**Kick-off memo: white full-size humanoid robot**

Event halls and hotels want a robot that walks, dances, greets guests and hands over small things. Hire crews move it daily, guests stand beside it, and it will sometimes fall. We plan 500 a year.

**Targets**
- Standing height 1.31 m, within 10 mm. Width with the arms down at most 520 mm, to suit the crews' transport cases.
- Mass with battery at most 45 kg, for two handlers.
- 30 driven joints. Hips and knees must turn at 600 degrees/s for dancing. Fingers need not move.
- Each hand carries 1 kg at any reach, and 3 kg close in.
- It can rise from a deep crouch on one leg.
- 48 V battery supply, 250 W on average, two hours of walking. The pack changes without tools.
- Indoors, dry, level floors. The outside is white, and neither a bump nor a fall may bring guests against hard edges. We will seek assessment to ISO 13482.
- Emergency stop to ISO 13850. No single fault in the stop circuit may keep the joints powered.
- No cable loops outside the limbs. Any joint drive can be changed with hand tools, without cutting a cable.
- It hangs from the crews' lifting beam by two shackles with 8 mm pins.
- Works cost at most 12,000 euros.

**Who makes it**

We are a mid-sized robotics firm with our own machining, electronics and assembly. Outside suppliers cover casting, forging, sheet work, plastics, rubber, printing, gears, motors, bearings and surface treatment.

Please come back with a layout, the joint sizing, a making plan, and a plain list of what falls short.

## Design

## What crouching and carrying ask of the joints

I size at 45 kg. In a balanced crouch the weight stays over the ankle, so with the shin leaning 46° the knee's lever is 287 × sin 46° + 20 × cos 46° = 220 mm; the ankle lies 20 mm behind the knee. On one leg that is 45 × 9.81 × 0.220 = 97 N m. On two legs it is 49 N m each.

A hand's load sits 515 mm from the shoulder. I estimate the arm at 3.6 kg, centred 200 mm out.

| Joint | Worst need, N m | Rated / peak, N m |
|---|---|---|
| Knee, one leg | 97 | 43 / 120 |
| Hip roll, one leg, trunk upright, 137 mm lever | 60 | 43 / 120 |
| Shoulder, 1 kg at full reach | 5.1 + 7.1 = 12.2 | 14 / 36 |
| Elbow, 1 kg at 305 mm | 3.0 + about 2 | 8.6 / 24 |
| Wrist, 1 kg at 105 mm | 1.0 + hand | 2.2 / 5 |
| Waist pitch, both arms out, trunk upright | 2 × 12.2 = 24 | 29 / 48 |

One-leg poses and the deepest two-leg crouch exceed the rated torque, so heat limits how long they last; the times under foam covers have to be worked out.

## One drive family, used twenty-five times

A frameless 70 × 18 motor gives 3.5 N m peak and is wound for 4,200 rpm. The knee needs a ratio above 97 / (3.5 × 0.95) = 29. The speed target of 100 rpm allows up to 42. I take 36:1, which gives 120 N m and 117 rpm. The gear supplier must still confirm the 6.2 mm wide output teeth for that peak, at 120 / (6 × 0.0193) = 1,040 N a mesh, or widen them.

| Choice | Taken | Alternative, and why it loses |
|---|---|---|
| Reducer | Two-stage planetary, 36:1 | Single stage near 9:1 needs 11.3 N m from the motor; strain-wave sets cost more, 25 times over |
| Ankle pitch | Drive in the calf, with a rod | A 0.5 kg drive at the ankle has 0.041 kg m² about the knee, against 0.005 in the calf |
| Waist pitch and roll | Two drives working both axes through rods | One such drive per axis gives 14 N m, short of 24 |
| Shoulder pitch | Drive partly inside the chest | Outside the chest, 122 + 56 + 55 + 41 mm a side makes 548 mm |
| Skin | Self-skinned foam | Hard shells give guests nothing soft, and need costlier tools |

There are three sizes:
- nine large drives, 86 × 65 mm, at hips, knees and waist yaw
- eight medium, 62 × 56 mm, at shoulder pitch and roll, calves and waist
- eight small, 62 × 50 mm, in the arms and at ankle roll.

Medium and small share flange, ring gear, planet carrier, output bearing and board. Five bought servos move the wrists and head.

A crossed roller bearing carries each drive's output. Where a fork grips a drive, an idler bearing on the drive's back supports the other side.

## Light feet and a strong waist

The calf crank and ankle lever are both 30 mm. At 36 N m the rod carries 36 / (0.030 × sin 126.3°) = 1,490 N at the end of travel. Its eye has two walls of 2.5 × 4 mm, so it sees about 75 MPa on average; fatigue at the hole's notch is still to be calculated. Forks hold both pins in double shear, and the crank's far end runs in a bush in the shin plate. A post behind the ankle gives the foot a second bearing.

The waist cranks are 44 mm and the rods 99 mm between balls. Each waist drive is limited to 24 N m, and crank and rod stay over 30° from dead centre, so a rod sees at most 24 / (0.044 × sin 30°) = 1,090 N.

## Metal bones, soft outside

At 500 robots a year most frame pieces run to 500 or 1,000. I mill them, which saves casting tools and keeps the drive seats accurate. The hip, shoulder and elbow forks are split, with a bolted idler cheek, so that the drive's pilot and spigot can enter.

| Pieces | Material | Process |
|---|---|---|
| Hip, thigh, ankle and waist frames, shin plates, cranks | 7075-T6 | Milled, mostly anodised |
| Chest plate, tray, neck deck, foot plates, shin webs | 6061-T6 | Milled, anodised |
| Drive housings and end shields | 6061-T6 | Turned, drilled, anodised |
| Drive covers, flanges, rotor shafts | 7075-T6 | Turned; flanges also drilled, covers notched, drilled and anodised |
| Pins, waist rods | Stainless 303 | Turned; sawn and tapped |
| Head frame | 5052-H32 sheet, 3 mm | Laser-cut, folded |
| White covers, hands, bumpers | Foam | Moulded |
| Soles, caps, lead clamps | Rubber | Press-moulded |
| Pelvis covers, head shells, waist guard | PC-ABS | Injection-moulded |

Limb covers have nominal walls of 3.6 to 5 mm, and the chest 6 mm. They need draft and a parting line, so each limb cover is two halves. Leg halves are also pegged along their seams and stand on ribs over the frame. Yellow bumpers ring the feet. A 12 mm bumper on the battery stands 9 mm behind the stop button, so it meets the floor first when the robot falls flat on its back.

## Power, the stop and the leads

A 13S pack of 500 Wh at 250 W lasts two hours, and stays under 60 V when full, at 13 × 4.2 = 54.6 V. The drives share its 40 A, so they cannot all pull hard together.

Each of the stop button's two contacts holds on one of two switches in series. A supervisor proves each switch alone before every start.

Leads run through the hollow drives. The leg lead is 5.6 × 2.2 mm in an 8 mm tube; the arm lead is 4.4 × 1.6 mm in a 5 mm tube. From drive to drive they end in plugs that pass the next link's bore.

## Building it and taking it apart

1. Build and run in each drive on the bench.
2. Fit the waist yaw and hip pitch drives to the pelvis.
3. Build the waist and torso, pass the leg feeds up, and pin the rods.
4. Build each leg from the hip down; the shin's drive plate closes it.
5. Fit the shoulder cuffs, torso covers and battery, then build the arms and the head. Limb covers go on limb by limb.

For service, covers come off by screws, some of them under peel-off pads, and a drive unplugs from its link. One thumb screw frees the battery.

## Check against the memo

The model below doesn't yet have the changes asked for here; all of them must be in it before release, first the lowering stop and the soft covers over bare metal.

| Target | Verdict |
|---|---|
| Height 1.31 m | Met: 1,305 mm |
| Width 520 mm | Met with the arms swung a little forward, as straight down they would strike the hips: 2 × (188 + 41) = 458 mm |
| Mass 45 kg | 39 kg estimated; to be weighed |
| 30 joints | Met: 25 drives, 5 servos |
| 600 degrees/s | 700 unloaded at 48 V, limited to 690; to be tested under load. Below 48 × 600 / 700 = 41 V, on a nearly empty pack, it misses even unloaded, so the motors need a faster winding |
| 1 kg at any reach | Missed for long holds, and in deep leans even for short ones: with both arms out, a full bow at the waist exceeds its steady 29 N m, and a trunk brought level by the hips its 48 N m peak, as arms, loads and battery alone ask 24 + 2 × 4.6 × 9.81 × 0.248 + 2.8 × 9.81 × 0.196 = 52 N m. The controller must bar such deep leans, time the lesser ones and then raise the trunk, as upright it needs 24 N m |
| 3 kg close in | To be tested; for the load alone a level forearm needs 9.0 N m, over the elbow's rating, and a level hand 3.1 N m, over the wrist's, so both must be steep |
| One-leg rise | The motor's peak torque suffices, 97 of 120 N m; the gear teeth are to be confirmed, and the rise to be tested |
| 48 V, 250 W, two hours | 500 Wh gives exactly two hours at 250 W, with no reserve; to be tested. A worn pack will fall short, so it needs larger cells, whose room and weight have to be worked out |
| Pack without tools | Met: one thumb screw, 16 mm across |
| Indoors, dry, level floors | Open vents and flat rubber soles suit them; walking and dancing to be tested |
| White, safe in bumps and falls, ISO 13482 | White: missed in part, as the head, collar, shoulder cuffs, waist, pelvis, hip caps, shoulder rings, thigh vents and soles are black, the shoulder caps, shoulder discs, knee pads and ankle pads grey and the foot bumpers yellow; all but the visor and chest window must be moulded in white. Hard edges: missed, as the lifting ears, the waist joint with its rods, the hands' brackets, the elbow barrels and the heel posts are bare metal. The ears need soft caps that come off for the lift, the waist joint a soft gaiter that lets cooling air out, and the brackets, elbows and heel posts foam pads. The caps will cost some head travel, as the turned head passes only about 2 mm from the ears, and the pads may cost wrist and elbow travel. Falls and ISO 13482 to be tested |
| Stop, ISO 13850 | Two channels in series, so one stuck switch can't keep the power on. They still lack their timers, and the button its yellow background; to be tested |
| No outside loops | Met at rest; the wrist's lead crosses an open gap, to be tested in motion |
| Drive change | All 25 drives have plugs; the servos' connectors are still to be chosen; to be tested |
| 8 mm shackle pins | The pins fit the 10 mm holes in two ears. The collar lies only about 2 mm below the holes, so a shackle's eyes would press into it, and it needs a hollow beside each ear. The head stands close to the slings, so the lift is to be tested |
| 12,000 euros | Not costed; served by shared drives, planetary gears and foam tooling. Quotes and machining times must be added up before release |

Weak spots, all still open:
- There are no brakes, so the robot sags when stopped, and can fall on a guest. The lifting ears help here. The stop must first lower it under power to a pose that it keeps without, and a timer in each channel must then open its switch whatever the controller does; delay and pose are to be tested.
- Hollow yaw and pitch drives have no hard stops; the controller limits their travel. Turned by hand without power they can wring their leads, so each needs a stop pin.
- In two corners of wrist travel the hand's bracket would dent the wrist cover, so the controller must keep out of them until the cover is cut back there.
- I estimate 2.7° of shin twist at the hip yaw's rated torque, still to be tested; if that upsets the balance, the shin needs a longer web.

design.py (build123d, millimetres) builds the pieces and their assembly, and ends with product, the parts list, where each made piece names the folder of its shop programs. Its other words: bodies: what moves as one, the first standing still; joins: how the copies of a body hold; joints: a tree, each at 0 in the pose drawn; loops: pins that close a linkage; couples: gears, screws, belts and cables; cables: drawn only; order: each copy with the way it comes from, and how far; show: about six seconds of the product at work; yearly: how many are made in a year; spec: the ratings, loads, sizes and flows of such a product; drives: what moves each axis; tools: tool points with their payload; balances: it walks, flies, swims or balances; tolerances: datums, sizes and fits that matter, by piece. Part 1 of 5:

FILE: design.py
"""A 1.31 m humanoid with 30 driven axes. Each link's frame has X forward, Y left and Z up when the robot stands with its arms down."""

import math
from bisect import bisect
from collections import namedtuple
from contextlib import contextmanager
from dataclasses import dataclass, replace
from functools import cache
from itertools import accumulate

from build123d import *


# ---------------------------------------------------------------- skeleton
HIP_Y, HIP_FACE_Y = 137, 80  # roll axis and pitch flange from the middle
HIP_YAW, THIGH, SHIN, ANKLE_HEIGHT = 136, 188, 287, 68
KNEE_BACK, ANKLE_BACK = 5, 20  # each behind the axis above it
WAIST_FACE_Z, CROSS_RISE = 117, 43
SHOULDER_Y, SHOULDER_Z, SHOULDER_RAISE, SHOULDER_REACH = 188, 248, 12, 55
ARM_YAW, UPPER_ARM, ELBOW_AHEAD, FOREARM, WRIST, HAND_FACE = 110, 100, 12, 115, 85, 50
HEAD_X, NECK_Z, HEAD_RISE = 10, 322, 77

LEVEL = None
TRUNK_POSE = {"waist yaw": 9, "waist pitch": 9, "waist roll": -1, "head yaw": -2}
LIMB_POSE = {
    "hip pitch": (-17.5, -13), "hip roll": (6.5, 28), "hip yaw": (45, 23), "knee": (32, 32), "ankle pitch": (LEVEL, 6), "ankle roll": (LEVEL, -14),
    "shoulder pitch": (-91, 32), "shoulder roll": (41, 67), "arm yaw": (-91, 47), "elbow": (10, 2),
    "forearm twist": (3, -10), "wrist pitch": (0, 0), "wrist roll": (3, -3),
}
# Each axis: its range in degrees from standing, and its speed in degrees a second.
TRAVEL = {
    "hip pitch": (-146, 146, 690), "hip roll": (-13, 166, 690), "hip yaw": (-96, 196, 690), "knee": (0, 138, 690),
    "ankle pitch": (-46, 26, 745), "ankle roll": (-15, 15, 860),
    "waist yaw": (-196, 129, 690), "waist pitch": (-18, 18, 745), "waist roll": (-28, 28, 590), "head yaw": (-20, 20, 230),
    "shoulder pitch": (-176, 116, 745), "shoulder roll": (-3, 174, 745), "arm yaw": (-146, 146, 860), "elbow": (0, 135, 860),
    "forearm twist": (-146, 146, 860), "wrist pitch": (-32, 32, 230), "wrist roll": (-88, 42, 230),
}

# ---------------------------------------------------------------- skin
# The soft covers are polyurethane foam with an integral skin.
# A cover lies with x along its link and z along the pull of its mould. Rows: x, y from, y to, height above the parting, fullness.
FOAM_WALL, SLEEVE_WALL, SHELL_WALL, DRAFT, SEAM, BOND = 5, 3.6, 2.5, 2, 1, 0.05
WELL_D, WELL_FLOOR, CAP_FLOOR, BOSS_D = 6.5, 3, 2.6, 13
KEY_HOLE = 2.6  # through a pad, for the key of the cover screw under it
WIDE_WELL_D, WIDE_WELL_FLOOR, WIDE_BOSS_D, PLUG_D, PLUG_T = 12.5, 4, 19, 13.6, 3.8  # of the leg and back covers
# A leg cover's halves are pegged together along both seams, and stand on ribs that saddle the frame
RIB_T, RIB_PLAY, PEG, PEG_HOLE, PEG_BOSS_D = 5, 0.2, (4, 5.6, 24), 4.4, 12  # the peg's core, barbs and length
HIP_RIB, HIP_PEGS = 120, [(72, 51), (120, 52), (95, -52), (120, -52)]
THIGH_RIBS, THIGH_PEGS, KNEE_CAP_PEGS = (14, 128), [(14, -54), (14, 52), (71, -56), (71, 41), (128, -53), (128, 37)], (53.5, (-50, 50))
SHIN_RIBS, SHIN_PEGS = (152, 230), [(64, -54), (152, -50), (230, -32), (134, 39), (205, 60)]
HIP_ROWS = [(-43, -43, 43, 57, 5), (10, -44, 44, 57, 5), (42, -50, 50, 58, 4), (74, -59, 59, 61, 3), (105, -61, 61, 63, 2.4), (140, -61, 61, 63, 2.2)]
HIP_PAD, HIP_PAD_Z, HIP_PAD_T = [(-1, 0, 36), (56, 0, 34)], 60, 5
HIP_SLOT, HIP_LIP_OUT, HIP_LIP_IN = 35, 60, 86
THIGH_ROWS = [(-3, -63, 62, 61, 2.2), (25, -64, 60, 61, 2.3), (58, -65, 53, 59, 2.5), (98, -64, 43, 52, 2.8), (143, -61, 44, 43, 3.2), (168, -57, 58, 39, 3.7), (247, -54, 64, 36, 4)]
THIGH_VENT, THIGH_VENT_W, THIGH_VENT_FLOOR = [(50, -16), (50, 30)], 15, 46
KNEE_SLOT, KNEE_CHEEK_R, KNEE_CAP_R, KNEE_LIP, KNEE_LIP_Y = 35, 47, 58, 50, -46
KNEE_EYE = (12, -18)  # a round opening on the knee cap's seam: diameter, and angle about the knee
SHIN_ROWS = [(-47, -47, 47, 53, 5), (18, -52, 48, 54, 4.8), (55, -63, 52, 54, 4), (115, -62, 63, 52, 3.4), (180, -54, 69, 49, 3), (242, -37, 68, 48, 3.2), (277, -21, 60, 47, 4), (323, -16, 56, 47, 4)]
CALF_SLOPE, ANKLE_SLOT, ANKLE_CHEEK_R, ANKLE_LIP_FRONT, ANKLE_LIP_BACK = 23, 33.5, 36, 246, 216
KNEE_PAD, KNEE_PAD_R, KNEE_PAD_Z, KNEE_PAD_T, KNEE_PAD_SLIT, KNEE_PAD_DOT = [(5, 1), (84, 5)], 27, 50, 9, 34, 4.5
ANKLE_PAD, ANKLE_PAD_R, ANKLE_PAD_Z, ANKLE_PAD_T = [(258, 20), (287, 20)], 17, 45, 6
SHOULDER_ROWS = [(-41, -41, 41, 46, 5), (10, -41, 41, 46, 5), (45, -41, 41, 45, 3.4), (80, -41, 41, 43, 2.4), (113, -41, 41, 41, 2.1)]
SHOULDER_SLOT, SHOULDER_LIP = 31, 46
SHOULDER_RING_R, SHOULDER_DISC_R, SHOULDER_DISC_Z, SHOULDER_DISC_T = 29, 23, 43, 4.5
UPPER_ARM_ROWS = [(-3, -41, 41, 41, 2.1), (30, -39, 41, 41, 2.2), (65, -33, 40, 41, 2.8), (104, -30, 35, 41, 3.2)]
FOREARM_ROWS = [(-27, -27, 27, 40, 5.5), (12, -27, 36, 40, 4.5), (35, -27, 49, 39.5, 3.2), (75, -26, 51, 39, 2.5), (118, -25, 49, 37.5, 2.1)]
ELBOW_SLOT, ELBOW_CHEEK_R, ELBOW_NOTCH, ELBOW_NOTCH_W = 27, 27, 68, 19
WRIST_ROWS = [(-3, -37, 37, 37.5, 2.1), (30, -37, 37, 37.5, 2.5), (70, -33, 33, 36, 3.2), (116, -31, 31, 34, 3.2)]
WRIST_SLOT, WRIST_LIP, WRIST_CHEEK_R = 22, 52, 31
WRIST_PAD, WRIST_PAD_Z = [(44, 0, 20), (83, 0, 19)], 38.5
# Chest rows: height above the waist cross, half width, back, front, fullness.
CHEST_ROWS = [(40, 86, 79, 65, 2.9), (85, 100, 88, 88, 2.6), (130, 112, 94, 103, 2.6), (180, 121, 98, 111, 2.6), (230, 122, 98, 108, 2.6), (275, 114, 97, 96, 2.6), (312, 100, 93, 76, 2.5), (360, 76, 80, 40, 2.4)]
NAPE_FULLNESS, NAPE_LIP = {275: 2.8, 312: 3.2, 360: 4}, (359, 46)  # the back is squarer at these rows; top and half width of its raised lip
CHEST_WALL, CHEST_HEM, HEM_TILT, COLLAR_Z, COLLAR_TILT = 6, 54, 7, 326, 16
COLLAR_DEPTH, COLLAR_T, COLLAR_X, COLLAR_HALF, CUFF_R, CUFF_Z = 1, 9, -5, (89, 93), 50, 331
CHEST_CREASE, CREASE_W, CREASE_DEPTH = [(160, 130), (163, 100), (180, 72), (212, 44), (236, 20), (241, 0)], 3, 1.8
OVAL_Z, OVAL_LENGTH, OVAL_WIDTH, OVAL_FLOOR, OVAL_T, LENS_PITCH = 192, 74, 25, 108, 3.5, 23
SCOOP_Z, SCOOP_R, SCOOP_FLOOR = (148, 166), 11, 103.5  # the dimple under the oval
SOCKET_R, SOCKET_DEPTH, SOCKET_NECK_R = 50, 30, 35
GUARD_X, GUARD_BOTTOM, GUARD_TOP = -3, (29.5, 58, 72), (60, 64, 80)  # height, half depth, half width
HEAD_ROWS = [(-64, -54, 54, 54, 2), (-57, -58, 58, 58, 2), (-36, -64, 64, 67, 2.1), (0, -67, 67, 72, 2.2), (36, -64, 64, 67, 2.1), (57, -58, 58, 58, 2), (64, -54, 54, 54, 2)]
HEAD_HALF, HEAD_SEAM, EAR_R, EAR_FACE_R, EAR_HEIGHT, EAR_PLUG, NECK_R = 57, 0.3, 58, 46, 13, 5, 27
VISOR_HALF, VISOR_TOP, VISOR_CHIN, VISOR_CORNER, VISOR_WALL = 53, 13, -55, 13, 2
PELVIS_ROWS = [(-81, -55, 58, 57, 2.3), (-72, -56, 58, 58, 2.3), (-54, -61, 59, 59, 2.3), (54, -61, 59, 59, 2.3), (72, -56, 58, 58, 2.3), (81, -55, 58, 57, 2.3)]
PELVIS_NECK_ROWS = [(0, -63, 63, 57, 2.1), (40, -62, 62, 57, 2.1), (78, -61, 61, 57, 2.1)]
PELVIS_HALF, PELVIS_TOP, WAIST_RING_R = 78, 74, 53
GRILLE_D, GRILLE_PITCH, GRILLE_RISE = 3, 6, 5
PELVIS_GRILLE, GUARD_GRILLE = (67, (10, 9, 10, 9, 8, 7)), (54, (10, 9, 10, 9))  # height of the top row, holes in each row
PELVIS_SLOT_X, PELVIS_SLOT_W, PELVIS_SLOTS = 68, 5, [(-10, 10), (26, 40)]
TOE_X, TOE_R, HEEL_X, HEEL_R, SOLE_HEIGHT, SOLE_RIM = 82, 66, -25, 55, 17, 7
FOOT_WAIST = (16, 60, 13)  # x, y and radius of the hollow between toe and heel
TOE_BUMPER, HEEL_BUMPER, BUMPER_FLOOR = (31, 33, 146), (21, 32, 108), 8  # width, height, degrees to each side
TOE_DIP, HEEL_DIP, DIP_DEPTH = (39, 65), (-33, 1), 9  # from x to x, each bumper dips into the sole's rim
# The hand lies with x toward the fingertips, y toward the thumb and z out of its back. Stations: x, z, half width, half thickness.
PALM = [(0, 0, 27, 26), (14, 0, 29, 25), (40, 2, 37, 20), (68, 4, 40, 15), (88, 2, 39, 11), (96, 0, 34, 6)]
FINGERS = [(28, 76), (9.5, 84), (-9.5, 79), (-28, 64)]  # y, length
HAND_CORE = [(19, 0), (18.8, 7), (12.9, 7), (12, 45)]  # radius and depth
FINGER_ROOT, FINGER_Z, FINGER_R, FINGER_CURL = 74, 3, (8.8, 7.6), 52
THUMB, THUMB_AT = (64, 36, 14, 8.5), Pos(25, 16, -5) * Rot(0, 0, 55) * Rot(0, 16, 0) * Rot(-100, 0, 0)  # length, curl and radii

# ---------------------------------------------------------------- fastenings and fits
PITCH = {2: 0.4, 2.5: 0.45, 3: 0.5, 4: 0.7, 5: 0.8}
CLEARANCE = {2: 2.2, 2.5: 2.9, 3: 3.4, 4: 4.5, 5: 5.5}
COUNTERBORE = {2.5: 5.2, 3: 6.2, 4: 8.2, 5: 9.2}
SCREW_LENGTHS = (4, 5, 6, 8, 10, 12, 14, 16, 18, 20, 22, 25, 30)
CAP, BUTTON = "ISO4762", "ISO7380"
HEADS = {  # across, high, key
    CAP: {2: (3.8, 2, 1.5), 2.5: (4.5, 2.5, 2), 3: (5.5, 3, 2.5), 4: (7, 4, 3), 5: (8.5, 5, 4)},
    BUTTON: {2.5: (4.7, 1.4, 1.5), 3: (5.7, 1.65, 2), 4: (7.6, 2.2, 2.5), 5: (9.5, 2.75, 3)},
}
INSERT_D, INSERT_LENGTH = 8, 6
SHOULDER_D, SHOULDER_LENGTH, SHOULDER_THREAD = 4, 2, 4  # of the soft covers' screws, which seat on the frame and squeeze foam by 33%, rubber by 23%
NARROW_HEAD, WIDE_HEAD, WIDE_SHOULDER = (6, 3), (12, 1.5), 3
LEAD_IN, SLIP, PRESS, END_PLAY = 0.4, 0.03, 0.03, 0.3
HOUSING_FIT, JOURNAL_FIT = 0.02, 0.01  # interference of bearing seats: N7 and k5
STUB_PLAY = 0.02  # g6 under the ball bearings' inner rings, which slide on with a removable retaining compound
Bearing = namedtuple("Bearing", "code bore outside width")
B6801, B6804 = Bearing(6801, 12, 21, 5), Bearing(6804, 20, 32, 7)
PIVOT_D, BUSH_D, BUSH_LENGTH, BUSH_FLANGE_D, BUSH_WALL, BUSH_PLAY = 12, 14, 7, 20, 1, 0.1  # flanged bush ISO 3547, at the ankles and the waist cross

# ---------------------------------------------------------------- drives
# A drive's output face lies on z = 0 and looks along +z; its sizes along the axis are depths below that face. Its cable notch looks along +x.
RATIO, EFFICIENCY = 36, 0.95
NOSE_SET_BACK, FLANGE_RIM, PILOT_HEIGHT, DOWEL_HEIGHT = 1, 2.5, 2, 2.5
SHIELD_PILOT, SHIELD_FLANGE, SHIELD_LIP, BOARD_T, PARTS_ROOM, COVER_FLOOR = 1, 1.5, 1.2, 1.6, 3.9, 1.5
AIR_GAP, MAGNET_T, COVER_RECESS, KNURL_BITE, SUN_FLAT = 0.6, 1.5, 3.2, 0.1, 0.5
LOCK_PITCH, LOCK_WALL, LOCK_RELIEF, LOCK_SLOT, LOCK_ANGLES = 1, 2, (2, 0.2), (5, 1.2), (0, 60, 120)  # the lock ring's thread is M70 x 1 or M50 x 1
GEAR_NIP, FLANGE_NIP = 0.3, 0.15  # gaps that leave the lock ring's and the flange screws' force to the output bearing's rings, which are 8 +0/-0.1 wide
# Under the board: the output's ring magnet, and round it the two tracks of the rotor's nonius disc, whose hub passes below that ring.
RING_GAP, DISC_GAP, DISC_TRACKS, DISC_CHAMFER = 0.3, 1.3, (10, 16.6), 1
HUB_GAP = MAGNET_T + 2 * RING_GAP
LEAD_SQUEEZE = 0.4
FRONT_DOWEL_ANGLE, REAR_DOWEL_ANGLE, DOWEL_SEAT, FRONT_DOWEL, REAR_DOWEL = 180, 112, 4, 8, 16
COVER_WINDOW = 1.5  # behind the socket: the cover is open over it
BOARD_TAB, FINGER_FLAT = (26.5, 10), 10  # a small board's tongue: reach and half width. Shield and housing are cut back to its edge, this far along the housing
FLANGE_ANGLES = (30, 90, 150, 210, 270, 330)
FRONT_ANGLES, REAR_ANGLES, COVER_ANGLES = (30, 90, 150, 210, 270, 330), (45, 90, 135, 225, 270, 315), (60, 180, 300)
BOARD_ANGLES, PHASE_ANGLES = (60, 300), (130, 180, 230)
# Supply core and CAN pair, fine-stranded, in thin ETFE. A leg's core is AWG 14; an arm's is two of AWG 22 drawn as one
LEG_WIRE, ARM_WIRE = (2.2, 1.2), (1.6, 1.2)
Motor = namedtuple("Motor", "d stack overhang gap_d bore lead rated peak rpm amps grams")
# Along x from the axis: the end of the lead clamp, the lead's pads, the last pins through the board, the socket's back and mouth, the end of the plug.
Port = namedtuple("Port", "clamp pads pins back mouth end wide high sold_as")
POWER_PORT = Port(12, 14, 18.5, 17.5, 30, 39, 15, 5.2, "XT30 type with 2 signal pins, 20 A, 40 A peak")
POWER_PINS, SIGNAL_PINS, POWER_PIN_HOLE = (-4.8, 0.2), (3.7, 5.7), 1.9  # across that socket
FLAT_PORT = Port(7.5, 9.3, 9.3, 19, 25.8, 29, 16, 2, "Pico-Lock 2.0, 6 ways, two contacts a pole, 10 A")


@dataclass(frozen=True)
class Drive:
    size: str  # names the pieces that change with the motor's length
    family: str  # names the pieces that drives of one diameter share
    d: float
    nose: float
    shoulder: float
    plate: float  # of the ring that holds it by its shoulder
    case_r: float
    case_m: float
    roller: Bearing
    flange_t: float
    flange_r: float
    flange_m: float
    carrier_t: float
    grip: float  # of a link under the flange screws
    pilot: float
    dowel: float
    dowel_angles: tuple
    gear_end: float
    first_stage: float
    tube: float
    sun: float
    bearing: Bearing
    notch: float
    limit: float  # N m, set in its controller
    motor: Motor
    port: Port
    gauge: tuple  # of the lead that it passes on
    spigot: bool = True  # on its cover

    roller_end = property(lambda d: FLANGE_RIM + d.roller.width)
    gear_start = property(lambda d: max(d.shoulder + 1.5, d.roller_end + 0.5))
    stack_start = property(lambda d: d.gear_end + 0.5 + d.motor.overhang)
    stack_end = property(lambda d: d.stack_start + d.motor.stack)
    bearing_start = property(lambda d: d.stack_start + max(d.motor.stack / 2 - d.bearing.width, 0))
    case_end = property(lambda d: d.stack_end + d.motor.overhang + 1 + SHIELD_PILOT)
    board_at = property(lambda d: d.case_end + SHIELD_FLANGE)
    length = property(lambda d: d.board_at + BOARD_T + PARTS_ROOM + COVER_FLOOR)
    board_r = property(lambda d: d.motor.d / 2 - SHIELD_LIP - 0.3)
    phase_r = property(lambda d: d.motor.d / 2 - 4.5)
    board_hole = property(lambda d: d.tube + 0.6)
    thread = property(lambda d: d.case_m + 5.5)
    rim = property(lambda d: d.thread + 3.5)
    cover_m = property(lambda d: 3 if d.case_m == 4 else 2.5)


LARGE = Drive(
    "Large", "Large", d=86, nose=71, shoulder=10, plate=5, case_r=39.5, case_m=4, roller=Bearing(5008, 50, 66, 8),
    flange_t=5, flange_r=19, flange_m=5, carrier_t=7, grip=4, pilot=22, dowel=5, dowel_angles=(120, 300), gear_end=26, first_stage=5.5, tube=9, sun=13, bearing=B6804, notch=22, limit=120,
    motor=Motor(70, 18, 5, 51, 40, 1.8, 1.25, 3.5, 4200, 14.4, (160.6, 110, 112.5)), port=POWER_PORT, gauge=LEG_WIRE,
)
MEDIUM = Drive(
    "Medium", "Small", d=62, nose=46, shoulder=8, plate=4, case_r=28, case_m=3, roller=Bearing(2508, 25, 41, 8),
    flange_t=4, flange_r=10, flange_m=3, carrier_t=7.5, grip=3, pilot=12, dowel=2.5, dowel_angles=(60, 120, 240, 300), gear_end=23, first_stage=4.5, tube=6, sun=9, bearing=B6801, notch=30, limit=36,
    motor=Motor(50, 14, 4, 35, 26, 1.4, 0.42, 1.2, 5000, 5.8, (69.3, 43, 48.8)), port=FLAT_PORT, gauge=ARM_WIRE,
)
SMALL = replace(MEDIUM, size="Small", limit=24, motor=Motor(50, 8, 4, 35, 26, 1.4, 0.25, 0.7, 5200, 3.5, (39.6, 43, 32.5)))
WAIST = replace(MEDIUM, limit=24, spigot=False)  # two lie back to back
KNEE = replace(LARGE, gauge=ARM_WIRE)
SERVO_D, SERVO_LENGTH, SERVO_HORN_D, SERVO_PILOT, SERVO_HORN_R, SERVO_REAR_R, SERVO_THREAD = 34, 36, 20, 6, 7, 12, 5
SERVO_ANGLES = (45, 135, 225, 315)

# ---------------------------------------------------------------- limb frames
# A barrel stands on the flange of one drive (base) and holds the next (drive) across it, on z, with its foot at x = -reach, y = offset.
# A long one is a beam: half is its half width at the foot and at the barrel, deep its half depth.
Barrel = namedtuple("Barrel", "drive base reach offset r half deep grip closed")
HIP_BARREL = Barrel(LARGE, LARGE, HIP_Y - HIP_FACE_Y, 0, 52, (27, 30), 0, 4, False)
SHOULDER_BARREL = Barrel(MEDIUM, MEDIUM, SHOULDER_REACH, 0, 39, (23, 26), 0, 11, False)
KNEE_BARREL = Barrel(KNEE, LARGE, THIGH, -KNEE_BACK, 47.5, (34, 30), 22, 8, False)
ELBOW_BARREL = Barrel(SMALL, SMALL, UPPER_ARM, ELBOW_AHEAD, 35, (23.5, 21), 14, 5, True)
BEAM_FLANGE, BEAM_ROOT, SADDLE_SHORT = 6, 9, 9
# A fork grips a drive (cross) on z by its flange and its idler, and holds the next (axial) by its back at x = drop, y = offset.
Fork = namedtuple("Fork", "cross axial drop offset base hub half idler_pitch dowel_pitch")
HIP_FORK = Fork(LARGE, LARGE, HIP_YAW - LARGE.length, 0, 9, 27, 23, 24, 40)
SHOULDER_FORK = Fork(MEDIUM, SMALL, ARM_YAW - SMALL.length, 0, 6, 17, 15, 16, 0)
ELBOW_FORK = Fork(SMALL, SMALL, FOREARM - SMALL.length, ELBOW_AHEAD, 6, 17, 15, 16, 0)
IDLER_GAP, IDLER_DOWEL = 1, (5, 16)  # at the hip two dowels take the idler's side load and its moment, 1.4 kN each at peak torque; the screws only hold the cheek down
IDLER_DOWEL_ZONE = 0.02  # of their holes' position, so that any cheek goes on any fork
HIP_COVER_SPOTS, SHOULDER_COVER_SPOTS, FOREARM_COVER_SPOTS = [(32, 16), (32, -16)], [(24, 10), (24, -10)], [(30, 16.5), (48, 20)]
THIGH_COVER_X, UPPER_ARM_COVER_X = (50, 112), (18, 44)
SHIN_HALF, SHIN_PLATE_T, CALF, CALF_R, ANKLE_EYE_R = 33.5, 6, (100, -4), 33, 15
SHIN_WEB, SHIN_WEB_Y, SHIN_WEB_T, SHIN_WINDOW, SHIN_WINDOW_TOP = (168, 226), 12, 18, (150, -2), (130, -3, 13)
WEB_DOWEL, WEB_DOWEL_PITCH, WEB_DOWEL_ZONE, WEB_SCREW_PITCH = (5, 16), 46, 0.02, 12  # the web keeps the shin from twisting: two dowels in each edge lock the plates to it
JOURNAL_END = SHIN_HALF + SHIN_PLATE_T - 0.5  # of the ankle yoke and the calf crank, in their bushes
SHIN_COVER_SPOTS, SHIN_CLIPS = [(44, 13), (266, 20)], [(54, -1.5), (150, 1)]
ANKLE_SLACK = [(164, 2, -32), (164, 24, -8), (172, 28, 26), (188, 30, 26), (190, 32, -24), (206, 34, -24), (214, 38, 0)]  # the ankle's lead lies in an S behind the web
ANKLE_CRANK, ANKLE_CRANK_ANGLE, CRANK_T, ANKLE_BUSH, ROD_T = 30, -73, 5, 10, 4
CLEVIS_T, CLEVIS_SLOT, CLEVIS_R, CALF_HUB_R, CALF_GRIP, LEVER_THROAT = 9.9, 4.6, 7.5, 14.6, 6.5, 18
# A fork's pin: its journal and its thinner end; from under its head to the start and the end of the slot, and through the fork; its E-clip.
ForkPin = namedtuple("ForkPin", "d tip near far through clip")
ANKLE_PIN = ForkPin(8, 7, (CLEVIS_T - CLEVIS_SLOT) / 2, (CLEVIS_T + CLEVIS_SLOT) / 2, CLEVIS_T, (6, 12, 0.7))  # DIN 6799: groove, outside, thickness
CLIP_PLAY, BUSH_BORE = 0.1, 0.02  # a wrapped bush, ISO 3547, closes in its seat to 0.02 +-0.03 over its size
ANKLE_LINK_RIB = (32, 40, 1.3)  # from the crank's eye, from the lever's eye, height on each face
YOKE_HALF, YOKE_FRONT, YOKE_RELIEF, LEVER_ROOT = 31, 8.5, 0.5, 3.2
UPRIGHT_T, UPRIGHT_HALF, UPRIGHT_FOOT, FOOT_PLATE_T = 9, 14, (-14, 25, 7), 6
HEEL_POST_T, HEEL_POST_HALF, HEEL_POST_R = 8, 11, 14
WRIST_HALF, WRIST_CHEEK_T, WRIST_BASE, WRIST_SERVO_X, WRIST_CRANK, WRIST_PIN, WRIST_PIN_TIP, WRIST_BUSH = 24, 4, 7, 28, 19, 5, 4, 7
GIMBAL_FRONT, GIMBAL_FLOOR, ROLL_FACE = 10, 4, 33
HAND_YOKE_T, HAND_YOKE_HALF, HAND_PLATE_R, HAND_SCREW_R, HAND_PILOT = 5, 19, 26, 15, 20

# ---------------------------------------------------------------- trunk frames and electrics
PELVIS_DECK, PELVIS_ARM, TIE_X, TIE_SECTION, TIE_SCREW_Z, TIE_LOBE_R, PELVIS_SCREW_Y = 6, 20, 48, (8, 28), 9, 5, 55
PLATFORM_R, PLATFORM_T, LUG_R, LUG_T, PITCH_LUG_Y, ROLL_LUG_X = 53, 18, 15, 6, 30, 18
CROSS_HALF, CROSS_SOCKET, CROSS_PIN_LENGTH = 10, 6.5, 16.5
CROSS_WAY, BASE_WAY = (9.5, 24), (-10, 17, -12, 12, 8.5)  # slots in the cross and the torso's base: a leg feed's plug passes them beside the other feed
ANCHOR_Y, ANCHOR_DROP, WAIST_CRANK, WAIST_DRIVE_Z = 59, 14, 44, 76
WAIST_PIN, WAIST_EYE_R, CRANK_BRIDGE = ForkPin(5, 4.5, 3.3, 15.5, 15.5 + CRANK_T, (3.2, 7, 0.6)), 5.5, (13, 23)  # each ball sits in a fork, in double shear
WAIST_ROD = 99  # ball to ball: crank and rod stay over 30 degrees from dead centre at any pitch and roll
BALL_D, BALL_WIDTH, EYE_D, EYE_WIDTH, ROD_END_LENGTH, ROD_END_FREE = 11, 12, 16, 5, 30, 20
ROD_D, ROD_THREAD = 9, 12
TORSO_HALF, SIDE_T, CROSS_PLATE_T = 49, 4, 8
BASE_X, BASE_Z, TRAY_X, TRAY_Z, DECK_X, CHEST_PLATE_X, CHEST_PLATE_Z = (-34, 42), 32, (-74, 38), 109, (-80, 56), 48, (66, 276)
DECK_Z = NECK_Z - SERVO_LENGTH - CROSS_PLATE_T
BRIDGE_HALF, BRIDGE_LEG, BRIDGE_T = 33, 9, 6
BATTERY, BATTERY_BACK, BATTERY_Z = (138, 90, 148), -95, 122
BATTERY_TAB, BATTERY_SOCKET_Z, BATTERY_CORNER, BATTERY_LEAD_IN, SOCKET_FLOAT = (10, 28, 16), 160, 3, 1.5, 0.8
BATTERY_STOPS, STOP_HALF, TAB_GAP, SOCKET_GAP = [(140, 152), (255, 267)], 38, 1, 1.5  # the pack bears on two lands of the chest plate; its tab and its socket stay clear
BATTERY_GRIP, BUMPER_T = (108, 130, -32, 32, 6), 12
RAIL_LIP, TOP_RAIL_X, TOP_RAIL_Y = 4, (-70, 38), 27
POWER_BOARD, POWER_BOARD_Z, POWER_HOLES, STANDOFF = (74, 108), 115, (66, 90), 6
THERMAL_PAD, THERMAL_PAD_AT = (35, 50, 6.5), (-1, -14)  # under the board's two switches; it leads their heat into the chest plate
BATTERY_HOLES = (22, 4)  # up, and to each side of the board's middle
POWER_PLUGS = {  # all enter from the side. The way that each looks (0 up, 90 to the robot's right), and its place along that edge
    "stop button": (0, -32), "power button": (0, 35), "brake": (0, 21), "neck": (270, -18), "signals": (90, -18),
    **{f"{side} {load}": (180, -s * y) for side, s in (("left", 1), ("right", -1)) for load, y in (("leg", 10), ("waist", 30))},
    **{f"{side} {load}": (way, z) for side, way in (("left", 270), ("right", 90)) for load, z in (("arm", 18), ("computer", 0))},
}
COMPUTER, COMPUTER_AT, COMPUTER_HOLES, COMPUTER_INSET = (90, 56, 12), (2, 156), (82, 48), 8
HEAT_SINK, FIN_PITCH = (50, 42, 45), 3.6
FAN, FAN_T, FAN_HOLES, FAN_RISE = 40, 10, 32, 24.5
DUCT_D, DUCT_WALL, INLET_SLOTS = 38, 3.5, [(-12, 8), (-4, 13), (4, 13), (12, 8)]  # height and half length of each slot
RESISTOR, RESISTOR_AT, RESISTOR_HOLES = (50, 29, 16), (-55, 228), (39.7, 21.4)
SPEAKER_D, SPEAKER_T, SPEAKER_AT = 36, 5.5, (-4, -66, 4)  # under the collar, which is its baffle
SPEAKER_SLOTS, SPEAKER_SLOT_W = [(-10.5, 8), (-3.5, 13), (3.5, 13), (10.5, 8)], 3.4  # place and half length of each
HOIST_AT, HOIST_HOLE, HOIST_R, IMU_X = (-52, 347), 10, 9, 42
BUTTON_Z, BUTTON_Y, BUTTON_THREAD, PANEL_X, PANEL_T = 302, 14, 16, -76, 4  # the stop button stands 9 inside the battery's bumper
VENT_HEIGHTS, NECK_FLOOR, HEAD_WAY = (70, 80, 90), 4, 20
HEAD_FRAME_T, HEAD_FRAME_X, HEAD_FLOOR, HEAD_FRAME_TOP, HEAD_FRAME_HALF = 3, 30, -44, (37, -6), (49, 24)
HEAD_WING = (-22, 8)  # lower edge and corner radius
FACE_SCREWS, NAPE_SCREWS = [(-34, 30), (34, 30), (-43, -14), (43, -14)], [(-16, -14), (16, -14)]
DISPLAY, DISPLAY_Z, CAMERA_Z, MICROPHONE_Z = (66, 36, 14), -21, 2, 28
CAMERA_STAND, MICROPHONE_STAND = 15, 20  # the lens stands 3 behind the visor
CAPSULES, GASKET, GASKET_SQUEEZE, SOUND_PORT = (-22, -5, 5, 22), (4, 8, 3), 0.8, 2.2  # each capsule is sealed to its own port in the brow
LEAD, USB, GROMMET_RIM = 1, 2.4, 1.5
CLIP_LENGTH, CLIP_WALL, CLIP_FOOT, CLIP_SET_BACK, WIRE_LIFT = 8, 0.8, 3, 23, 0.3
BEND = 3.1  # a wire's least bend radius, in diameters


# ================================================================ modelling helpers
X, Y, Z = Vector(1, 0, 0), Vector(0, 1, 0), Vector(0, 0, 1)
FLIP = Rot(180, 0, 0)
FROM_BASE = (Align.CENTER, Align.CENTER, Align.MIN)
CUT = Mode.SUBTRACT


def sin(degrees):
    return math.sin(math.radians(degrees))


def cos(degrees):
    return math.cos(math.radians(degrees))


def tan(degrees):
    return math.tan(math.radians(degrees))


def polar(r, angle, centre=(0, 0)):
    return centre[0] + r * cos(angle), centre[1] + r * sin(angle)


def facing(origin, z, x=None):
    """A place whose z points along z."""
    return Location(Plane(origin, x_dir=x, z_dir=z))


def circle_of(r, angles, z=0):
    return [Pos(*polar(r, a), z) for a in angles]


def corners(dx, dy, z=0):
    return [Pos(i * dx / 2, j * dy / 2, z) for i in (-1, 1) for j in (-1, 1)]


def within(place, spots):
    return [place * spot for spot in spots]


def belt(circles, grow=0):
    """The outline of a band drawn anticlockwise round circles (x, y, r); a negative r is a hollow, 0 a corner."""
    wheels = [(Vector(x, y), r + grow) for x, y, r in circles]
    runs = []
    for (a, ra), (b, rb) in zip(wheels, wheels[1:] + wheels[:1]):
        out = (b - a).normalized().rotate(Axis.Z, -math.degrees(math.acos((ra - rb) / (b - a).length)))
        runs.append((a + out * ra, b + out * rb))
    edges = []
    for (start, end), (onward, _) in zip(runs, runs[1:] + runs[:1]):
        edges.append(Edge.make_line(start, end))
        if (onward - end).length > 1e-6:
            edges.append(Edge.make_tangent_arc(end, end - start, onward))
    return Face(Wire(edges))


def oblong(x0, x1, y0, y1, r=0):
    """The circles of a rectangle with corners of radius r."""
    return [(x0 + r, y0 + r, r), (x1 - r, y0 + r, r), (x1 - r, y1 - r, r), (x0 + r, y1 - r, r)]


def slab(circles, z0, z1, mode=Mode.ADD, at=Pos()):
    """Extrudes an outline from z0 to z1."""
    extrude(belt(circles).moved(at * Pos(0, 0, z0)), amount=z1 - z0, dir=Plane(at).z_dir, mode=mode)


def drafted(circles, z0, z1, mode=Mode.ADD, angle=DRAFT, at=Pos()):
    """An outline at z0 that narrows by its draft toward z1; a negative angle widens it."""
    ends = [belt(circles).moved(at * Pos(0, 0, z0)), belt(circles, -abs(z1 - z0) * tan(angle)).moved(at * Pos(0, 0, z1))]
    loft(ends, ruled=True, mode=mode)


def rounds(spots, d, z0, z1, mode=Mode.ADD):
    """A cylinder from z0 to z1 at each place."""
    with Locations(*[spot * Pos(0, 0, z0) for spot in spots]):
        Cylinder(d / 2, z1 - z0, align=FROM_BASE, mode=mode)


def cones(spots, d0, z0, z1, mode=Mode.ADD, angle=DRAFT):
    """A boss or core pin at each place, d0 across at z0 and widening by its draft up to z1."""
    with Locations(*[spot * Pos(0, 0, z0) for spot in spots]):
        Cone(d0 / 2, d0 / 2 + (z1 - z0) * tan(angle), z1 - z0, align=FROM_BASE, mode=mode)


def drilled(spots, d, depth):
    rounds(spots, d, -depth, 0, CUT)


def tapped(spots, m, depth):
    """Blind threads, with the tap drill's run-on below them."""
    drilled(spots, m, depth)
    drilled(spots, m - PITCH[m], depth + 2 * PITCH[m])


def seat(spots, d, depth):
    """A fitted bore with its lead-in."""
    drilled(spots, d, depth)
    cones(spots, d, -LEAD_IN, 0, CUT, 45)


def turned(points, mode=Mode.ADD, at=Pos()):
    """Revolves a half section of points (r, z) about z; a third number chamfers that corner."""
    outline = []
    for before, here, after in zip(points[-1:] + points[:-1], points, points[1:] + points[:1]):
        a, p, b = (Vector(q[0], 0, q[1]) for q in (before, here, after))
        outline += [p + (q - p).normalized() * here[2] for q in (a, b)] if len(here) > 2 else [p]
    revolve(Face(Wire.make_polygon(outline)).moved(at), Axis.Z.located(at), mode=mode)


def ring(bore, outside, z0, z1):
    with BuildPart() as piece:
        turned([(bore / 2, z0), (outside / 2, z0), (outside / 2, z1), (bore / 2, z1)])
    return piece.part


def mirrored(shape):
    with BuildPart() as piece:
        add(shape)
        mirror(about=Plane.XZ, mode=Mode.REPLACE)
    return piece.part


def arch(x, y0, y1, high, n, base, slope):
    """Half a superellipse across x, standing on z = base, whose sides lean in by slope."""
    y, half = (y0 + y1) / 2, (y1 - y0) / 2
    lean = min(slope * high, 0.6 * half)
    turns = [k * math.pi / 400 for k in range(401)]
    rise = [math.sin(t) ** (2 / n) if 0 < k < 400 else 0 for k, t in enumerate(turns)]
    fine = [(y + (half - lean * r) * math.copysign(abs(math.cos(t)) ** (2 / n), math.cos(t)), base + (high - base) * r) for t, r in zip(turns, rise)]
    run = [0, *accumulate(math.dist(a, b) for a, b in zip(fine, fine[1:]))]
    points = [Vector(x, *fine[0])]
    for k in range(1, 12):
        i = bisect(run, s := run[-1] * k / 12) - 1
        a, b = Vector(x, *fine[i]), Vector(x, *fine[i + 1])
        points.append(a + (b - a) * ((s - run[i]) / (run[i + 1] - run[i])))
    ways = [Vector(0, -lean, way * high).normalized() * (run[-1] / 12) for way in (1, -1)]
    crown = Edge.make_spline([*points, Vector(x, *fine[-1])], ways, parameters=list(range(13)), scale=False)
    return Wire([crown, Edge.make_line((x, y0, base), (x, y1, base))])


def barrel_end(row, depth):
    """Rows that close an end as a barrel about z."""
    x, y0, y1, high, n = row
    y, half = (y0 + y1) / 2, (y1 - y0) / 2
    shares = (0.12, 0.2, 0.3, 0.4, 0.5, 0.6, 0.7, 0.8, 0.87, 0.93, 0.97, 0.99, 1)
    return [(x + depth * (1 - math.sqrt(1 - f * f)), y - half * f, y + half * f, high * (1 - (1 - f * f) ** (n / 2)) ** (1 / n), n) for f in shares]


def evened(rows):
    """Rows at even steps, on curves that pass through the given ones without overshoot."""
    steps = [math.hypot(b[0] - a[0], max(abs(v - u) for u, v in zip(a[1:4], b[1:4]))) for a, b in zip(rows, rows[1:])]
    rates = [[(v - u) / h for u, v in zip(a, b)] for a, b, h in zip(rows, rows[1:], steps)]
    slopes = [rates[0], *([2 * p * q / (p + q) if p * q > 0 else 0 for p, q in zip(a, b)] for a, b in zip(rates, rates[1:])), rates[-1]]
    out, count = [], max(round(sum(steps) / (6 if len(rows) > 12 else 10)), 10)
    for i in range(count):
        s, k = i * sum(steps) / (count - 1), 0
        while k < len(steps) - 1 and s > steps[k]:
            s, k = s - steps[k], k + 1
        t, h = s / steps[k], steps[k]
        weights = (1 + 2 * t) * (1 - t) ** 2, t * t * (3 - 2 * t), t * (1 - t) ** 2 * h, t * t * (t - 1) * h
        out.append([sum(w * v for w, v in zip(weights, column)) for column in zip(rows[k], rows[k + 1], slopes[k], slopes[k + 1])])
    return out


def half_body(rows, wall=0, start=0, end=0, below=1):
    """The smooth solid above z = 0 through rows; start and end close it as barrels of that radius. With a wall: the room inside."""
    def slope(rows, k, i):
        a, b = rows[max(k - 1, 0)], rows[min(k + 1, len(rows) - 1)]
        return math.hypot(1, (b[i] - a[i]) / (b[0] - a[0]))

    rows = [(x, y0 + wall * slope(rows, k, 1), y1 - wall * slope(rows, k, 2), high - wall * slope(rows, k, 3), n) for k, (x, y0, y1, high, n) in enumerate(rows)]
    for way, radius in ((1, start), (-1, end)):
        first, *rest = rows[::way]
        first = (first[0] + way * (wall if radius else -bool(wall)), *first[1:])
        rows = ((barrel_end(first, way * (radius - wall)) if radius else [first]) + rest)[::way]
    rows = evened(rows)
    leans = [tan(DRAFT) * min(max(slope(rows, k, 1), slope(rows, k, 2)), 4) for k in range(len(rows))]
    return Solid.make_loft([arch(*row, -below * bool(wall), lean) for row, lean in zip(rows, leans)])


def beyond(x, way, mode=Mode.ADD, lean=-DRAFT):
    """All that lies past x toward way; lean tips the face outward as z rises."""
    far, low, high = x + way * 90, -2, 135
    outline = [(x + way * z * tan(lean), z, 0) for z in (high, low)] + [(far, low, 0), (far, high, 0)]
    slab(outline, -160, 160, mode, Location(Plane.XZ))


Moulding = namedtuple("Moulding", "outside hollow")  # what the cavity forms, and what the core forms


def moulded(form):
    with BuildPart() as piece:
        add(form.outside)
        if form.hollow:
            add(form.hollow, mode=CUT)
    return piece.part


# ================================================================ drives
def flange_spots(drive, z=0):
    return circle_of(drive.flange_r, FLANGE_ANGLES, z)


def front_spots(drive):
    return circle_of(drive.case_r, FRONT_ANGLES, -drive.shoulder)


def rear_spots(drive, angles, depth):
    return [spot * FLIP for spot in circle_of(drive.case_r, angles, -depth)]


def board_spots(drive):
    return [spot * FLIP for spot in circle_of(drive.board_r - 3, BOARD_ANGLES, -drive.board_at)]


def front_dowel(drive):
    return Pos(*polar(drive.case_r, FRONT_DOWEL_ANGLE), -drive.shoulder)


def rear_dowel(drive, depth):
    return rear_spots(drive, [REAR_DOWEL_ANGLE], depth)[0]


def flange_mount(drive, face, grip, through, blind=False):
    """In a link: the pilot bore, dowel holes and screw holes for a drive's flange. face looks into the link."""
    seat([face * FLIP], drive.pilot, through)
    drilled([face * spot * FLIP for spot in circle_of(drive.flange_r, drive.dowel_angles)], drive.dowel, DOWEL_HEIGHT + 0.5 if blind else through)
    rounds(within(face, flange_spots(drive)), CLEARANCE[drive.flange_m], 0, grip, CUT)
    if through > grip:
        rounds(within(face, flange_spots(drive)), COUNTERBORE[drive.flange_m], grip, through, CUT)


def dowel_hole(drive, face, from_outside):
    """In a ring plate, for the dowel in a drive's shoulder; reamed from the side that a tool can reach."""
    if from_outside:
        seat([face * front_dowel(drive) * Pos(0, 0, drive.plate)], drive.case_m, drive.plate)
    else:
        seat([face * front_dowel(drive) * FLIP], drive.case_m, drive.shoulder)


def nose_mount(drive, face, spots=None, from_outside=False):
    """In a ring plate: the bore, dowel hole and screw holes that hold a drive by its shoulder."""
    dowel_hole(drive, face, from_outside)
    seat([face * Pos(0, 0, -drive.shoulder) * FLIP], drive.nose, drive.shoulder - NOSE_SET_BACK / 2)
    rounds(within(face, spots or front_spots(drive)), CLEARANCE[drive.case_m], 0, drive.plate, CUT)


def back_mount(drive, face, through):
    """In a plate: the pilot bore, dowel hole and screw holes that hold a drive by its back."""
    seat([face * rear_dowel(drive, drive.length) * FLIP], drive.case_m, through)
    back = face * Pos(0, 0, -drive.length)
    drilled([back], drive.bearing.bore + 4, IDLER_GAP + 0.2)
    seat([back * Pos(0, 0, -IDLER_GAP - 0.2)], drive.bearing.bore + SLIP, through - IDLER_GAP - 0.2)
    rounds(within(face, rear_spots(drive, REAR_ANGLES, drive.length)), CLEARANCE[drive.case_m], 0, through, CUT)


def bearing_pocket(bearing, face, through):
    seat([face], bearing.outside - HOUSING_FIT, bearing.width)
    drilled([face], bearing.outside - 3, through)


def bush_seat(face, through):
    """Its chamfer clears the bend under the bush's flange."""
    drilled([face], BUSH_D, through)
    cones([face], BUSH_D, -BUSH_WALL, 0, CUT, 45)


def finger_flat(drive, z0, z1):
    """A flat plug stands out of this flat, so that finger and thumb reach its latches with the drive on its link."""
    if drive.port is FLAT_PORT:
        slab(oblong(BOARD_TAB[0], drive.d, -drive.d / 2, drive.d / 2), z0, z1, CUT)


def make_drive_housing(drive):
    nose, r, lip = (drive.nose - SLIP) / 2, drive.d / 2, drive.roller.outside / 2 - 1.5
    gear_r, roller_r = drive.motor.d / 2 - 1, (drive.roller.outside - HOUSING_FIT) / 2
    bore, relief, seat_end = drive.motor.d / 2, drive.motor.d / 2 + LOCK_RELIEF[1], drive.gear_end - LOCK_RELIEF[0]
    with BuildPart() as housing:
        turned([
            (lip, -NOSE_SET_BACK), (nose, -NOSE_SET_BACK, LEAD_IN), (nose, -drive.shoulder), (r, -drive.shoulder, LEAD_IN), (r, -drive.case_end, LEAD_IN),
            (bore, -drive.case_end, LEAD_IN), (bore, -drive.gear_end), (relief, -drive.gear_end), (relief, -seat_end), (gear_r, -seat_end, 0.6),
            (gear_r, GEAR_NIP - drive.gear_start), (roller_r, GEAR_NIP - drive.gear_start, 0.3), (roller_r, -FLANGE_RIM), (lip, -FLANGE_RIM),
        ])
        if drive is LARGE:  # waisted between the two rings of threads
            add(ring(drive.motor.d + 6, drive.d + 1, drive.rim - drive.case_end, -drive.shoulder - drive.rim), mode=CUT)
        finger_flat(drive, -drive.case_end, FINGER_FLAT - drive.case_end)
        tapped(front_spots(drive), drive.case_m, drive.thread)
        tapped(rear_spots(drive, REAR_ANGLES, drive.case_end), drive.case_m, drive.thread)
        tapped(rear_spots(drive, COVER_ANGLES, drive.case_end), drive.cover_m, drive.thread)
        dowels = [front_dowel(drive), rear_dowel(drive, drive.case_end)]
        seat(dowels, drive.case_m, DOWEL_SEAT)
        drilled(dowels, drive.case_m - 0.2, DOWEL_SEAT + 0.6)
    return housing.part


def make_lock_ring(drive):
    """Screwed in with threadlocker to 70 N m (the small one to 25), it clamps the ring gear and the output bearing against the housing's lip. The stator stops on its back."""
    r, (wide, deep) = drive.motor.d / 2, LOCK_SLOT
    with BuildPart() as lock:
        turned([(r - LOCK_WALL, -drive.gear_end), (r, -drive.gear_end, 0.6), (r, -drive.stack_start, 0.6), (r - LOCK_WALL, -drive.stack_start)])
        for angle in LOCK_ANGLES:  # for the key
            slab(oblong(-wide / 2, wide / 2, -drive.d, drive.d), -drive.stack_start, deep - drive.stack_start, CUT, Rot(0, 0, angle))
    return lock.part


def make_output_flange(drive):
    """Its rim runs close inside the housing's lip, and keeps dirt off the bearing's seal."""
    pilot, spigot, bore, rim = (drive.pilot - SLIP) / 2, drive.roller.bore / 2, drive.tube / 2, drive.roller.outside / 2 - 1.8
    with BuildPart() as flange:
        turned([
            (bore, PILOT_HEIGHT, LEAD_IN), (pilot, PILOT_HEIGHT, LEAD_IN), (pilot, 0), (rim, 0, 0.2), (rim, 0.4 - FLANGE_RIM, 0.2), (spigot + 2, 0.4 - FLANGE_RIM), (spigot + 2, -FLANGE_RIM),
            (spigot + JOURNAL_FIT / 2, -FLANGE_RIM), (spigot + JOURNAL_FIT / 2, FLANGE_NIP - drive.flange_t, 0.3), (bore, FLANGE_NIP - drive.flange_t, 0.3),
        ])
        drilled(flange_spots(drive), CLEARANCE[drive.flange_m], drive.flange_t)
        drilled(circle_of(drive.flange_r, drive.dowel_angles), drive.dowel, drive.flange_t)
    return flange.part


def make_cable_tube(drive):
    """Lines the harness's way right through the flange, and carries the output's angle back to the board."""
    return ring(drive.tube - 1, drive.tube - SLIP, RING_GAP - drive.board_at, PILOT_HEIGHT)


def make_rotor_shaft(drive):
    front, back, floor = drive.gear_end + 1, drive.stack_end + 2, drive.bearing_start - 0.5
    r, seat_r = (drive.motor.bore - SLIP) / 2, (drive.bearing.outside - HOUSING_FIT) / 2
    with BuildPart() as shaft:
        turned([
            (drive.sun / 2, -front, 0.3), (r + 1.5, -front, 0.3), (r + 1.5, 2 - drive.stack_start), (r, 2 - drive.stack_start), (r, -back, LEAD_IN),
            (seat_r, -back, LEAD_IN), (seat_r, -drive.bearing_start), (seat_r - 1.5, -drive.bearing_start), (seat_r - 1.5, -floor), (drive.sun / 2, -floor),
        ])
        slab(oblong(-3, 3, drive.sun / 2 - SUN_FLAT, drive.sun / 2 + 1), -floor, -front - 0.5)  # drives the sun by its flat
    return shaft.part

def make_end_shield(drive):
    """Closes the motor; the rotor runs on its stub, the rotor's encoder disc in its well, and the board lies on its back."""
    stub, pilot, well_r = (drive.bearing.bore - STUB_PLAY) / 2, (drive.motor.d - SLIP) / 2, DISC_TRACKS[1] + RING_GAP
    web, well, lip = drive.case_end - SHIELD_PILOT, drive.board_at - HUB_GAP - MAGNET_T - RING_GAP, drive.board_at + 1.5
    collar, ledge, boss = drive.bearing_start + 2 * drive.bearing.width, drive.board_r - 6, well_r + 0.7
    with BuildPart() as shield:
        turned([
            (drive.sun / 2 + 0.5, -drive.bearing_start), (stub, -drive.bearing_start, 0.3), (stub, -collar), (stub + 1.2, -collar), (stub + 1.2, 1.3 - well),
            (boss, 1.3 - well), (boss, -web, 1.4), (pilot, -web, 0.3), (pilot, -drive.case_end), (drive.d / 2, -drive.case_end), (drive.d / 2, -drive.board_at),
            (pilot, -drive.board_at), (pilot, -lip, 0.3), (drive.board_r + 0.3, -lip), (drive.board_r + 0.3, -drive.board_at), (ledge, -drive.board_at),
            (ledge, 0.5 - drive.board_at), (well_r, 0.5 - drive.board_at), (well_r, -well, DISC_CHAMFER), (drive.sun / 2 + 0.5, -well),
        ])
        drilled(rear_spots(drive, REAR_ANGLES, drive.board_at), CLEARANCE[drive.case_m], SHIELD_FLANGE)
        drilled(rear_spots(drive, COVER_ANGLES, drive.board_at), CLEARANCE[drive.cover_m], SHIELD_FLANGE)
        rounds(circle_of(drive.phase_r, PHASE_ANGLES), 4.5, -drive.board_at, 1 - well, CUT)
        drilled([rear_dowel(drive, drive.board_at)], drive.case_m + 0.1, SHIELD_FLANGE)
        drilled(board_spots(drive), 2, SHIELD_PILOT + SHIELD_FLANGE)
        port, (reach, half) = drive.port, BOARD_TAB
        if port is POWER_PORT:  # clear of the socket's soldered pins
            slab(oblong(0, port.pins + 2.8, -port.pads * 0.7, port.pads * 0.7, 2.5), -drive.board_at, 1.8 - drive.board_at, CUT)
        else:  # the board's tongue passes through the lip
            slab(oblong(0, reach, -half - 0.3, half + 0.3), -lip, -drive.board_at, CUT)
        finger_flat(drive, -lip, -web)
    return shield.part


def make_drive_cover(drive):
    """Its back lies on z = 0. The spigot is a pilot or carries an idler bearing."""
    deep, r, tip = drive.length - drive.board_at, (drive.bearing.bore - STUB_PLAY) / 2, IDLER_GAP + drive.bearing.width
    bore, collar = drive.bearing.bore / 2 - 2, drive.bearing.bore / 2 + 1.2
    middle = [(collar, 0), (collar, -IDLER_GAP), (r, -IDLER_GAP), (r, -tip, LEAD_IN), (bore, -tip, LEAD_IN)] if drive.spigot else [(bore, 0, LEAD_IN)]
    with BuildPart() as cover:
        turned([(drive.motor.d / 2, deep, 0.3), (drive.d / 2, deep), (drive.d / 2, 0), *middle, (bore, COVER_FLOOR, LEAD_IN), (drive.motor.d / 2, COVER_FLOOR)])
        slab(oblong(drive.port.back - COVER_WINDOW, drive.d, -drive.notch / 2, drive.notch / 2, 2.5), 0, deep, CUT)
        seat([rear_dowel(drive, -deep) * FLIP], drive.case_m, deep)
        drilled(rear_spots(drive, REAR_ANGLES, 0), CLEARANCE[drive.case_m], deep)
        drilled(rear_spots(drive, COVER_ANGLES, 0), CLEARANCE[drive.cover_m], deep)
        for angle in COVER_ANGLES:  # the cover's own screws lie in notches of its rim
            slab([(drive.case_r + x, 0, HEADS[CAP][drive.cover_m][0] / 2 + 0.1) for x in (0, 6)], 0, COVER_RECESS, CUT, Rot(0, 0, angle))
    return cover.part


@cache
def lead_clamp_form(drive):
    """Stands on the board, z = 0. Its flared sleeve lines the board's hole. Ahead of the solder joints, the cover presses the cores into its trough and the CAN pair into its rib."""
    (core, pair), bore, hole = drive.gauge, drive.tube / 2 - 0.5, drive.board_hole / 2
    half, floor = core + pair / 2, PARTS_ROOM - core + LEAD_SQUEEZE
    with BuildPart() as outside:
        turned([(0, -BOARD_T), (hole + 0.05, -BOARD_T, 0.2), (hole + 0.1, 0), (hole + 0.4, 0), (hole + 0.35, 0.8), (0, 0.8)])
        drafted(oblong(bore - 1, drive.port.clamp, -half - 1.2, half + 1.2, 0.5), 0, PARTS_ROOM)
        turned([(0, -BOARD_T), (bore + 0.05, -BOARD_T), (bore, 0), (bore + 0.3, 0.8), (bore + 0.9, 1.5), (bore + 2, floor), (bore + 2.1, PARTS_ROOM), (0, PARTS_ROOM)], CUT)
        drafted(oblong(0, drive.d, -half, half, 0.5), floor, PARTS_ROOM + 1, CUT, -DRAFT)
        drafted(oblong(bore + 2.2, drive.port.clamp - 0.2, -pair / 2, pair / 2, 0.2), floor, floor + core - pair)
    return Moulding(outside.part, None)


def make_drive_socket(port):
    """On the board, z = 0."""
    with BuildPart() as socket:
        slab(oblong(port.back, port.mouth, -port.wide / 2, port.wide / 2), 0, port.high)
        slab(plug_nose(port, 0.02), (port.back + port.mouth) / 2, port.mouth, CUT, ALONG_X)
    return socket.part


def plug_nose(port, play=0):
    """One corner is cut off, so that it goes in one way only."""
    half, low, high = port.wide / 2 - 0.8 + play, port.high / 6 - play, port.high * 5 / 6 + play
    return [(-half, low, 0), (half, low, 0), (half, port.high / 2, 0), (half - port.high / 3, high, 0), (-half, high, 0)]


def make_drive_plug(port):
    with BuildPart() as plug:
        slab(oblong(port.mouth, port.end, -port.wide / 2, port.wide / 2), 0.05, port.high)
        slab(plug_nose(port), (port.back + port.mouth) / 2 + 0.2, port.mouth, at=ALONG_X)
    return plug.part


def pin_holes(socket):
    rounds([socket * Pos(POWER_PORT.pins, y) for y in POWER_PINS], POWER_PIN_HOLE, 0, BOARD_T, CUT)


def make_drive_board(drive):
    """Bare; its two angle sensors lie under it, all other parts on +z, and its socket looks along +x."""
    with BuildPart() as board:
        rounds([Pos()], 2 * drive.board_r, 0, BOARD_T)
        if drive.port is FLAT_PORT:
            slab(oblong(0, BOARD_TAB[0], -BOARD_TAB[1], BOARD_TAB[1]), 0, BOARD_T)
        rounds([Pos()], drive.board_hole, 0, BOARD_T, CUT)
        rounds(circle_of(drive.board_r - 3, BOARD_ANGLES), CLEARANCE[2], 0, BOARD_T, CUT)
        rounds(circle_of(drive.phase_r, PHASE_ANGLES), drive.motor.lead + 0.2, 0, BOARD_T, CUT)
        if drive.port is POWER_PORT:
            pin_holes(Pos())
    return board.part


def make_roller_ring(drive, inner):
    """A ring of the crossed roller bearing."""
    # The rollers are drawn as one ridge
    b = drive.roller
    pitch, half, mid = (b.bore + b.outside) / 4, b.width / 4, -FLANGE_RIM - b.width / 2
    edge, face = (b.bore / 2, pitch - 0.25) if inner else (b.outside / 2, pitch + 0.25)
    track = [(face, mid + half), (pitch + 0.2, mid + half), (pitch + 0.2 + half, mid), (pitch + 0.2, mid - half), (face, mid - half)]
    with BuildPart() as piece:
        middle = track if inner else [(face, mid + half), (face + half, mid), (face, mid - half)]
        turned([(edge, -FLANGE_RIM, LEAD_IN), (face, -FLANGE_RIM), *middle, (face, -drive.roller_end), (edge, -drive.roller_end, LEAD_IN)])
    return piece.part


def make_ring_gear(drive):
    """Its collar bears on the output bearing's outer ring."""
    # A straight knurl on its outside bites into the housing, and holds the torque when that is hot; drawn plain
    r, teeth, wall, collar = drive.motor.d / 2 - 1 + KNURL_BITE / 2, drive.motor.d / 2 - 3, 1 - drive.gear_end, drive.roller.outside / 2
    with BuildPart() as gear:
        turned([
            (collar - 1.5, -drive.roller_end), (collar - 0.1, -drive.roller_end), (collar - 0.1, -drive.gear_start), (r, -drive.gear_start, LEAD_IN), (r, -drive.gear_end),
            (drive.sun / 2 + 0.3, -drive.gear_end), (drive.sun / 2 + 0.3, wall), (teeth, wall), (teeth, -drive.gear_start - 0.8), (collar - 1.5, -drive.gear_start - 0.8),
        ])
    return gear.part


def make_planet_carrier(drive):
    """Both stages' carriers and planets, and the dowels that take the torque through the flange into the link."""
    # The wheels are drawn at their pitch circles
    plate, spigot, teeth = drive.flange_t + drive.carrier_t, (drive.roller.bore + JOURNAL_FIT) / 2, drive.motor.d / 2 - 3
    orbit, planet, first = (teeth + drive.sun / 2) / 2, teeth - drive.sun / 2 - 0.4, drive.gear_end - drive.first_stage
    planets = circle_of(orbit, (0, 120, 240))
    with BuildPart() as carrier:
        turned([
            (drive.tube / 2 + 0.2, -drive.flange_t), (spigot, -drive.flange_t, 0.3), (spigot, -drive.roller_end), (spigot + 2, -drive.roller_end), (spigot + 2, -plate),
            (drive.sun / 2, -plate), (drive.sun / 2, 1.4 - first), (orbit + 4, 1.4 - first), (orbit + 4, 0.3 - first), (drive.tube / 2 + 0.2, 0.3 - first),
        ])
        rounds(planets, planet, 1.7 - first, -plate - 0.6)
        rounds(planets, planet, 1.3 - drive.gear_end, -first)
        rounds(planets, 5, 1.3 - drive.gear_end, -plate)
        rounds(circle_of(drive.flange_r, drive.dowel_angles), drive.dowel - SLIP, -drive.flange_t, DOWEL_HEIGHT)
        drilled(flange_spots(drive, -drive.flange_t), drive.flange_m, drive.carrier_t + 0.8)
    return carrier.part


def make_sun_shaft(drive):
    bore, r, back = drive.tube / 2 + 0.2, (drive.sun - SLIP) / 2, HUB_GAP - drive.board_at
    with BuildPart() as sun:
        turned([(bore, back), (r, back, 0.3), (r, drive.first_stage - drive.gear_end), (bore, drive.first_stage - drive.gear_end)])
        slab(oblong(-r, r, r - SUN_FLAT - SLIP, r + 1), back, -drive.gear_end - 1.4, CUT)
    return sun.part


def make_stator(drive):
    with BuildPart() as stack:
        turned([(drive.motor.gap_d / 2, -drive.stack_start), ((drive.motor.d - SLIP) / 2, -drive.stack_start, 0.3), ((drive.motor.d - SLIP) / 2, -drive.stack_end), (drive.motor.gap_d / 2, -drive.stack_end)])
    return stack.part


def make_windings(drive):
    motor = drive.motor
    with BuildPart() as windings:
        for top in (motor.overhang - drive.stack_start, -drive.stack_end):
            inner, outer, low = motor.gap_d / 2 + 0.7, motor.d / 2 - LOCK_WALL - 0.6, top - motor.overhang
            turned([(inner, top, 0.8), (outer, top, 0.8), (outer, low, 0.8), (inner, low, 0.8)])
        rounds(circle_of(drive.phase_r, PHASE_ANGLES), motor.lead, -drive.board_at - BOARD_T - 1, -drive.stack_end - 1)
    return windings.part


def make_magnet_rotor(drive):
    inner, outer = drive.motor.bore / 2, drive.motor.gap_d / 2 - AIR_GAP
    with BuildPart() as rotor:
        turned([(inner, 2 - drive.stack_start, LEAD_IN), (outer, 2 - drive.stack_start), (outer, -drive.stack_end - 2), (inner, -drive.stack_end - 2)])
    return rotor.part


def make_rotor_encoder_ring(drive):
    """The board's underside is z = 0. The field of its 1.5 mm poles dies away within 2 mm, short of the output's sensor."""
    (inner, outer), back = DISC_TRACKS, HUB_GAP + MAGNET_T
    with BuildPart() as disc:
        turned([(drive.sun / 2, HUB_GAP), (inner, HUB_GAP), (inner, DISC_GAP), (outer, DISC_GAP), (outer, back, DISC_CHAMFER), (drive.sun / 2, back)])
    return disc.part


def make_output_encoder_ring(drive):
    return ring(drive.tube, drive.tube + 4, 0, MAGNET_T)


# ================================================================ standard parts and bought units
def make_screw(standard, m, length):
    across, high, key = HEADS[standard][m]
    crown = [(across / 2, high, m / 10)] if standard == CAP else [(across / 2, high * 0.2), (across * 0.38, high * 0.7), (key * 0.62, high)]
    with BuildPart() as screw:
        turned([(0, -length), (m / 2, -length, m / 10), (m / 2, 0), (across / 2, 0), *crown, (0, high)])
        with BuildSketch(Plane.XY.offset(high)):
            RegularPolygon(key / 2, 6, major_radius=False)
        extrude(amount=-high * 0.55, mode=CUT)
    return screw.part
